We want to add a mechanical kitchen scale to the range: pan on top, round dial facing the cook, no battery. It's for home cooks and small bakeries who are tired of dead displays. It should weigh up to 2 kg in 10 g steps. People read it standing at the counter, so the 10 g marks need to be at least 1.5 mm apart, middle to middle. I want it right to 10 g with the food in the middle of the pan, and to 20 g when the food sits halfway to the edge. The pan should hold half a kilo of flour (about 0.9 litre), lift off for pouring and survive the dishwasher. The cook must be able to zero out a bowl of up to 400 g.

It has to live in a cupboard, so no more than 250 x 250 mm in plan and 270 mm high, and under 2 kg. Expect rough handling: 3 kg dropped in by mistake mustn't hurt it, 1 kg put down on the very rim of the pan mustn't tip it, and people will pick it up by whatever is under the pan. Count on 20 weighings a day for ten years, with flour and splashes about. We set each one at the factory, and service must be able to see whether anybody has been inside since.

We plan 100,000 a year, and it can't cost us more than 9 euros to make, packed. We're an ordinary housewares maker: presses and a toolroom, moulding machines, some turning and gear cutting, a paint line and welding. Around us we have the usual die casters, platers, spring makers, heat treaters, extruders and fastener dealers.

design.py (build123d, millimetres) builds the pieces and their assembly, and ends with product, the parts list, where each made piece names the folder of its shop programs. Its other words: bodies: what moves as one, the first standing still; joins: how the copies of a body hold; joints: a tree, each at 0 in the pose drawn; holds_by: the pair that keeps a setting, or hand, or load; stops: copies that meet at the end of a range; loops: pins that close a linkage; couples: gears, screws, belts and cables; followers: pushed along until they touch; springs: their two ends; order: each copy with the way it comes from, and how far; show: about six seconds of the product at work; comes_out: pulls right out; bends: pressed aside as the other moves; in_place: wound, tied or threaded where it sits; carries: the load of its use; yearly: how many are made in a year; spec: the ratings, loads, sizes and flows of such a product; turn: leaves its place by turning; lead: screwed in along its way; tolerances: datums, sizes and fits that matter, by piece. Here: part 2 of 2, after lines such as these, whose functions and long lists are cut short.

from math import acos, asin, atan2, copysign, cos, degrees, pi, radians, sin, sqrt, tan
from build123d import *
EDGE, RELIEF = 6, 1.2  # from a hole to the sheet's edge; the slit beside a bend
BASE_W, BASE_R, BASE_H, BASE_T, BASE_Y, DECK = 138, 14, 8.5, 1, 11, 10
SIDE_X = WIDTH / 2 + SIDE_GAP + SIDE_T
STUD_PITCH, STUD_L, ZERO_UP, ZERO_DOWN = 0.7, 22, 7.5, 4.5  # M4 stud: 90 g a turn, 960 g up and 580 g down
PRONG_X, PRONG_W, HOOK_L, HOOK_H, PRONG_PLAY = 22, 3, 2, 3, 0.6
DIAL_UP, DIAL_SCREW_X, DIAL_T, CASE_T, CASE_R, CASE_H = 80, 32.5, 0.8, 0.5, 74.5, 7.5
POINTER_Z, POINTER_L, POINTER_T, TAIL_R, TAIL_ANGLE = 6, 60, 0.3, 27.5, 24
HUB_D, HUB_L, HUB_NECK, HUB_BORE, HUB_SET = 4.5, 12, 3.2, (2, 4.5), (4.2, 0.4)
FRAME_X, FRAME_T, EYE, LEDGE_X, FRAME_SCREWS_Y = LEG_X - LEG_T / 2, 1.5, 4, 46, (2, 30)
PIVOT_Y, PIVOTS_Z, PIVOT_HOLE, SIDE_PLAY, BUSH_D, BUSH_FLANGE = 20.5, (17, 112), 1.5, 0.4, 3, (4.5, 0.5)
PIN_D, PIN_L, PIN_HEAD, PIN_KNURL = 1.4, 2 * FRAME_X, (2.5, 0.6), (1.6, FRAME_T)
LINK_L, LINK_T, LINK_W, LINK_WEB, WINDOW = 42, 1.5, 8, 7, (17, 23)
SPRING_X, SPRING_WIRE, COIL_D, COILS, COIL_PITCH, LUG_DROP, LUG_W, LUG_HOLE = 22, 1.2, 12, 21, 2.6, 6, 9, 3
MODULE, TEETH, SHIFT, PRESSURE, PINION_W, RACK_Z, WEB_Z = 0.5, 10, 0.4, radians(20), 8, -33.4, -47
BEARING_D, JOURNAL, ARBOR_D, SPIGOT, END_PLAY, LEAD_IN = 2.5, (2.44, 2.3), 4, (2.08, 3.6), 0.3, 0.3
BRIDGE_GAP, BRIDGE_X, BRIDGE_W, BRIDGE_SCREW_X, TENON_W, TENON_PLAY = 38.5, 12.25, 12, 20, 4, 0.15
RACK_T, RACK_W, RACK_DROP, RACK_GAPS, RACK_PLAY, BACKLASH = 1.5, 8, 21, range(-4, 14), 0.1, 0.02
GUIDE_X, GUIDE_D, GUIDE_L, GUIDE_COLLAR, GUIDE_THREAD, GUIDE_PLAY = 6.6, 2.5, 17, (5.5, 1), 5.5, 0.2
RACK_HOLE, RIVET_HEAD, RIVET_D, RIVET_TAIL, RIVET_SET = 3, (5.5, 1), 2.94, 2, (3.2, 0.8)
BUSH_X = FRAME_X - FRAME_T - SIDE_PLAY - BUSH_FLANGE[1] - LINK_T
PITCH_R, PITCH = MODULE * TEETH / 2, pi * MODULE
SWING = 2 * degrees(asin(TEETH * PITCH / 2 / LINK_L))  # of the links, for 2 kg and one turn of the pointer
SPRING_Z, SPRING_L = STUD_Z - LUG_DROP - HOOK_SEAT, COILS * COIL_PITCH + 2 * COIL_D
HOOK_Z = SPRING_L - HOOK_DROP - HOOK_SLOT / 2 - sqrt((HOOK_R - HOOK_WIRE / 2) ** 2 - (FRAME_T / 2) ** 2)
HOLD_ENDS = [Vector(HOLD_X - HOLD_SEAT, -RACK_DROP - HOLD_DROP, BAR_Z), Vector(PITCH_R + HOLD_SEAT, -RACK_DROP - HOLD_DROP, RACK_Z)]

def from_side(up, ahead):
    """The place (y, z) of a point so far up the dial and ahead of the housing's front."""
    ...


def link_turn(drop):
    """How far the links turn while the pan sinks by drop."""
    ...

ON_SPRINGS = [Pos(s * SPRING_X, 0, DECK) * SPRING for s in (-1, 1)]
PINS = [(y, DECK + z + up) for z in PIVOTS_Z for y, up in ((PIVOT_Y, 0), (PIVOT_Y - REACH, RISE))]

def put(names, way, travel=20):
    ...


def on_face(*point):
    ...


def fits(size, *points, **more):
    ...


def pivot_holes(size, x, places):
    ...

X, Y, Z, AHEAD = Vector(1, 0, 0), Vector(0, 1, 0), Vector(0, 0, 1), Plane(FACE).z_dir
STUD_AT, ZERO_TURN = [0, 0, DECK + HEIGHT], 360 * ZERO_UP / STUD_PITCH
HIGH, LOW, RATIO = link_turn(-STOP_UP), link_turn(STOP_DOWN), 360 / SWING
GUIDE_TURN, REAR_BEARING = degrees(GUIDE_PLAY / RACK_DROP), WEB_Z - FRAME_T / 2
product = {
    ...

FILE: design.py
    "stops": [
        {"joint": "weigh", "at": HIGH, "between": ["Buffer-3", "Housing-1"]}, {"joint": "weigh", "at": LOW, "between": ["Buffer-1", "Base-1"]},
        {"joint": "mesh", "at": 0, "between": ["Rack-1", "Rack guide-1"]},  # the slot's other side ends the other way
        {"joint": "lift", "at": -ZERO_DOWN, "between": ["Hanger-1", "Housing-1"]},
        {"joint": "lift", "at": ZERO_UP, "between": ["Zero stud-1", "Housing-1"]},
    ],
    "springs": [  # the main springs pull on the carriage through span washer and hook, not by their lower ends
        *[{"copy": f"Spring-{k}", "from": ["hanger", place.position], "to": ["carriage", (place * Pos(0, 0, SPRING_L)).position]}
          for k, place in enumerate(ON_SPRINGS, 1)],
        {"copy": "Rack spring-1", "from": ["carriage", on_face(*HOLD_ENDS[0])], "to": ["rack", on_face(*HOLD_ENDS[1])]},
    ],

    "bends": [[f"Spring-{k}", f"Span washer-{k}"] for k in (1, 2)],  # turning the washer lifts the whole spring
    "order": [
        {"put": ["Base-1"]}, put("Housing-1", Z), put("Knob seat-1", Z), put("Foot-1, Foot-2, Foot-3, Foot-4", -Z),
        {"group": "hanger", "steps": [{"put": ["Hanger-1"]}, put("Zero stud-1", Z)]},
        {"put": ["@hanger"], "turn": {"at": STUD_AT, "axis": Z, "angle": -degrees(FRAME_T / PRONG_X)}, "path": [-22 * Z, 100 * X]},
        put("Zero knob-1", Z),
        *[{"group": f"link {k}", "steps": [{"put": [f"Link-{k}"]}, put(f"Bush-{n}, Bush-{n + 2}", -X), put(f"Bush-{n + 1}, Bush-{n + 3}", X)]}
          for k, n in ((1, 1), (2, 5))],
        *[{"group": f"spring {k}", "steps": [{"put": [f"Span hook-{k}"]}, put(f"Span washer-{k}", Z),
                                             {**put(f"Spring-{k}", Z), "lead": COIL_PITCH, "at": place.position}]}
          for k, place in enumerate(ON_SPRINGS, 1)],
        {"group": "stand", "steps": [{"put": ["Fixed frame-1"]}, put("Rack guide-1", AHEAD), put("Lock nut-1", -AHEAD)]},
        {"group": "movement", "steps": [
            {"put": ["Moving frame-1"]}, put("Rack-1", AHEAD, 40), put("Rack rivet-1", AHEAD, 40), put("Rack spring-1", AHEAD, 40),
            put("Buffer-1, Buffer-2", -Z), put("Buffer-3, Buffer-4", Z),
            put("@link 1", -Z, 30), put("Pivot pin-2", -X, 100), put("@stand", -AHEAD, 50), put("Pivot pin-1", -X, 100),
            put("Pinion-1", AHEAD, 60), put("Bridge-1", AHEAD, 60), put("Bridge screw-1, Bridge screw-2", AHEAD, 60),
            *[{**put(f"@spring {k}", Z, 130), "turn": {"at": (place * Pos(0, 0, HOOK_Z)).position, "axis": X, "angle": 120}}
              for k, place in enumerate(ON_SPRINGS, 1)],
            put("@link 2", Z, 40), put("Pivot pin-3, Pivot pin-4", -X, 100)]},
        # The springs are hooked in the hanger through the open sides once the movement is screwed down
        put("@movement", X, 130), put("Frame screw-1, Frame screw-2, Frame screw-3, Frame screw-4", -Z),
        put("Dial case-1", AHEAD), put("Dial-1", AHEAD), put("Dial screw-1, Dial screw-2", AHEAD),
        {"group": "carrier", "steps": [{"put": ["Yoke-1"]}, put("Carrier-1", Z)]}, put("@carrier", Z, 110),
        put("Leg screw-1, Leg screw-2", -X, 30), put("Leg screw-3, Leg screw-4", X, 30), put("Pan-1", Z),
        # The pointer is pressed on at zero, against an anvil behind the pinion
        {"group": "needle", "steps": [{"put": ["Pointer hub-1"]}, put("Pointer-1", AHEAD)]}, put("@needle", AHEAD),
        {"group": "cover", "steps": [{"put": ["Dial cover-1"]}, put("Centre disc-1", -AHEAD)]}, put("@cover", AHEAD),
        *[{"put": [name], "turn": {"at": [s * SIDE_X, 0, DECK], "axis": Y, "angle": s * 4}, "path": [3 * Z, s * 30 * X]}
          for name, s in (("Left cover-1", -1), ("Right cover-1", 1))],
        # The wire passes the tab first; the seal is slid onto its ends and crimped
        put("Seal-1", X), put("Seal-2", -X), put("Seal-3", X),
        {"put": ["Seal wire-1", "Seal wire-2", "Seal wire-3"], "in_place": "threaded"},
    ],
    "show": [
        {"move": {"weigh": SWING / 4}, "seconds": 1}, {"move": {"weigh": SWING}, "seconds": 2}, {"move": {"weigh": 0}, "seconds": 1.5},
        {"move": {"zero": -360, "weigh": link_turn(STUD_PITCH)}, "seconds": 0.8}, {"move": {"zero": 0, "weigh": 0}, "seconds": 0.8},
    ],
    "tolerances": {
        "Pinion": {"general": "ISO 2768-fH", "datums": [[JOURNAL[0] / 2, 0, REAR_BEARING], [ARBOR_D / 2 - 0.2, 0, WEB_Z + END_PLAY]], "features": [
            *fits("h8", *[(JOURNAL[0] / 2, 0, z) for z in (REAR_BEARING, WEB_Z + BRIDGE_GAP + FRAME_T / 2)], ra=0.8),
            *fits("h7", (SPIGOT[0] / 2, 0, POINTER_Z - HUB_L + 1))]},
        "Pointer hub": {"features": fits([0, 0.03], (HUB_BORE[0] / 2, 0, 1 - HUB_L))},
        "Bridge": {"features": [*fits("H8", (0, 0, BRIDGE_GAP + FRAME_T / 2), position=0.15, ra=0.8),
                                {"at": [BEARING_D, 0, BRIDGE_GAP], "place": 0.2}]},
        "Rack": {"datums": [[0, -EYE, RACK_T / 2], [GUIDE_X + GUIDE_D / 2 - PITCH_R, RACK_DROP, 0], [RACK_HOLE / 2, 0, 0]],
                 "features": fits("H8", (RACK_HOLE / 2, 0, 0))},
        "Rack rivet": {"features": fits("h10", (RIVET_D / 2, 0, RACK_T / 2))},
        "Rack guide": {"features": fits("h10", (GUIDE_D / 2, 0, RACK_Z - WEB_Z), ra=0.8)},
        "Pivot pin": {"features": fits("h11", (PIN_D / 2, 0, FRAME_X), ra=0.4)},
        "Link": {"features": pivot_holes("H7", BUSH_X + LINK_T / 2, [(s * LINK_L / 2, 0) for s in (-1, 1)])},
        "Fixed frame": {"datums": [[LEDGE_X, PIVOT_Y, 0], [FRAME_X, PIVOT_Y, 2 * EDGE], [0, *from_side(0, REAR_BEARING)]],
                        "features": [*pivot_holes("H11", FRAME_X - FRAME_T / 2, [(y, z - DECK) for y, z in PINS[::2]]),
                                     *fits("H8", (0, *from_side(0, REAR_BEARING)), position=0.15, ra=0.8)]},
        "Moving frame": {"features": pivot_holes("H11", FRAME_X - FRAME_T / 2, [(y, z - DECK) for y, z in PINS[1::2]])},
        "Dial case": {"features": fits([-0.2, 0.2], (-CASE_R, 0, CASE_H - CASE_T / 2))},
    },
    "carries": [{"on": ["Pan-1"], "newtons": 20}],
    "spec": {"size": [217, 217, 240], "loads": [{"on": "Pan-1", "newtons": 30, "way": -Z}]},  # overloaded to 3 kg
}
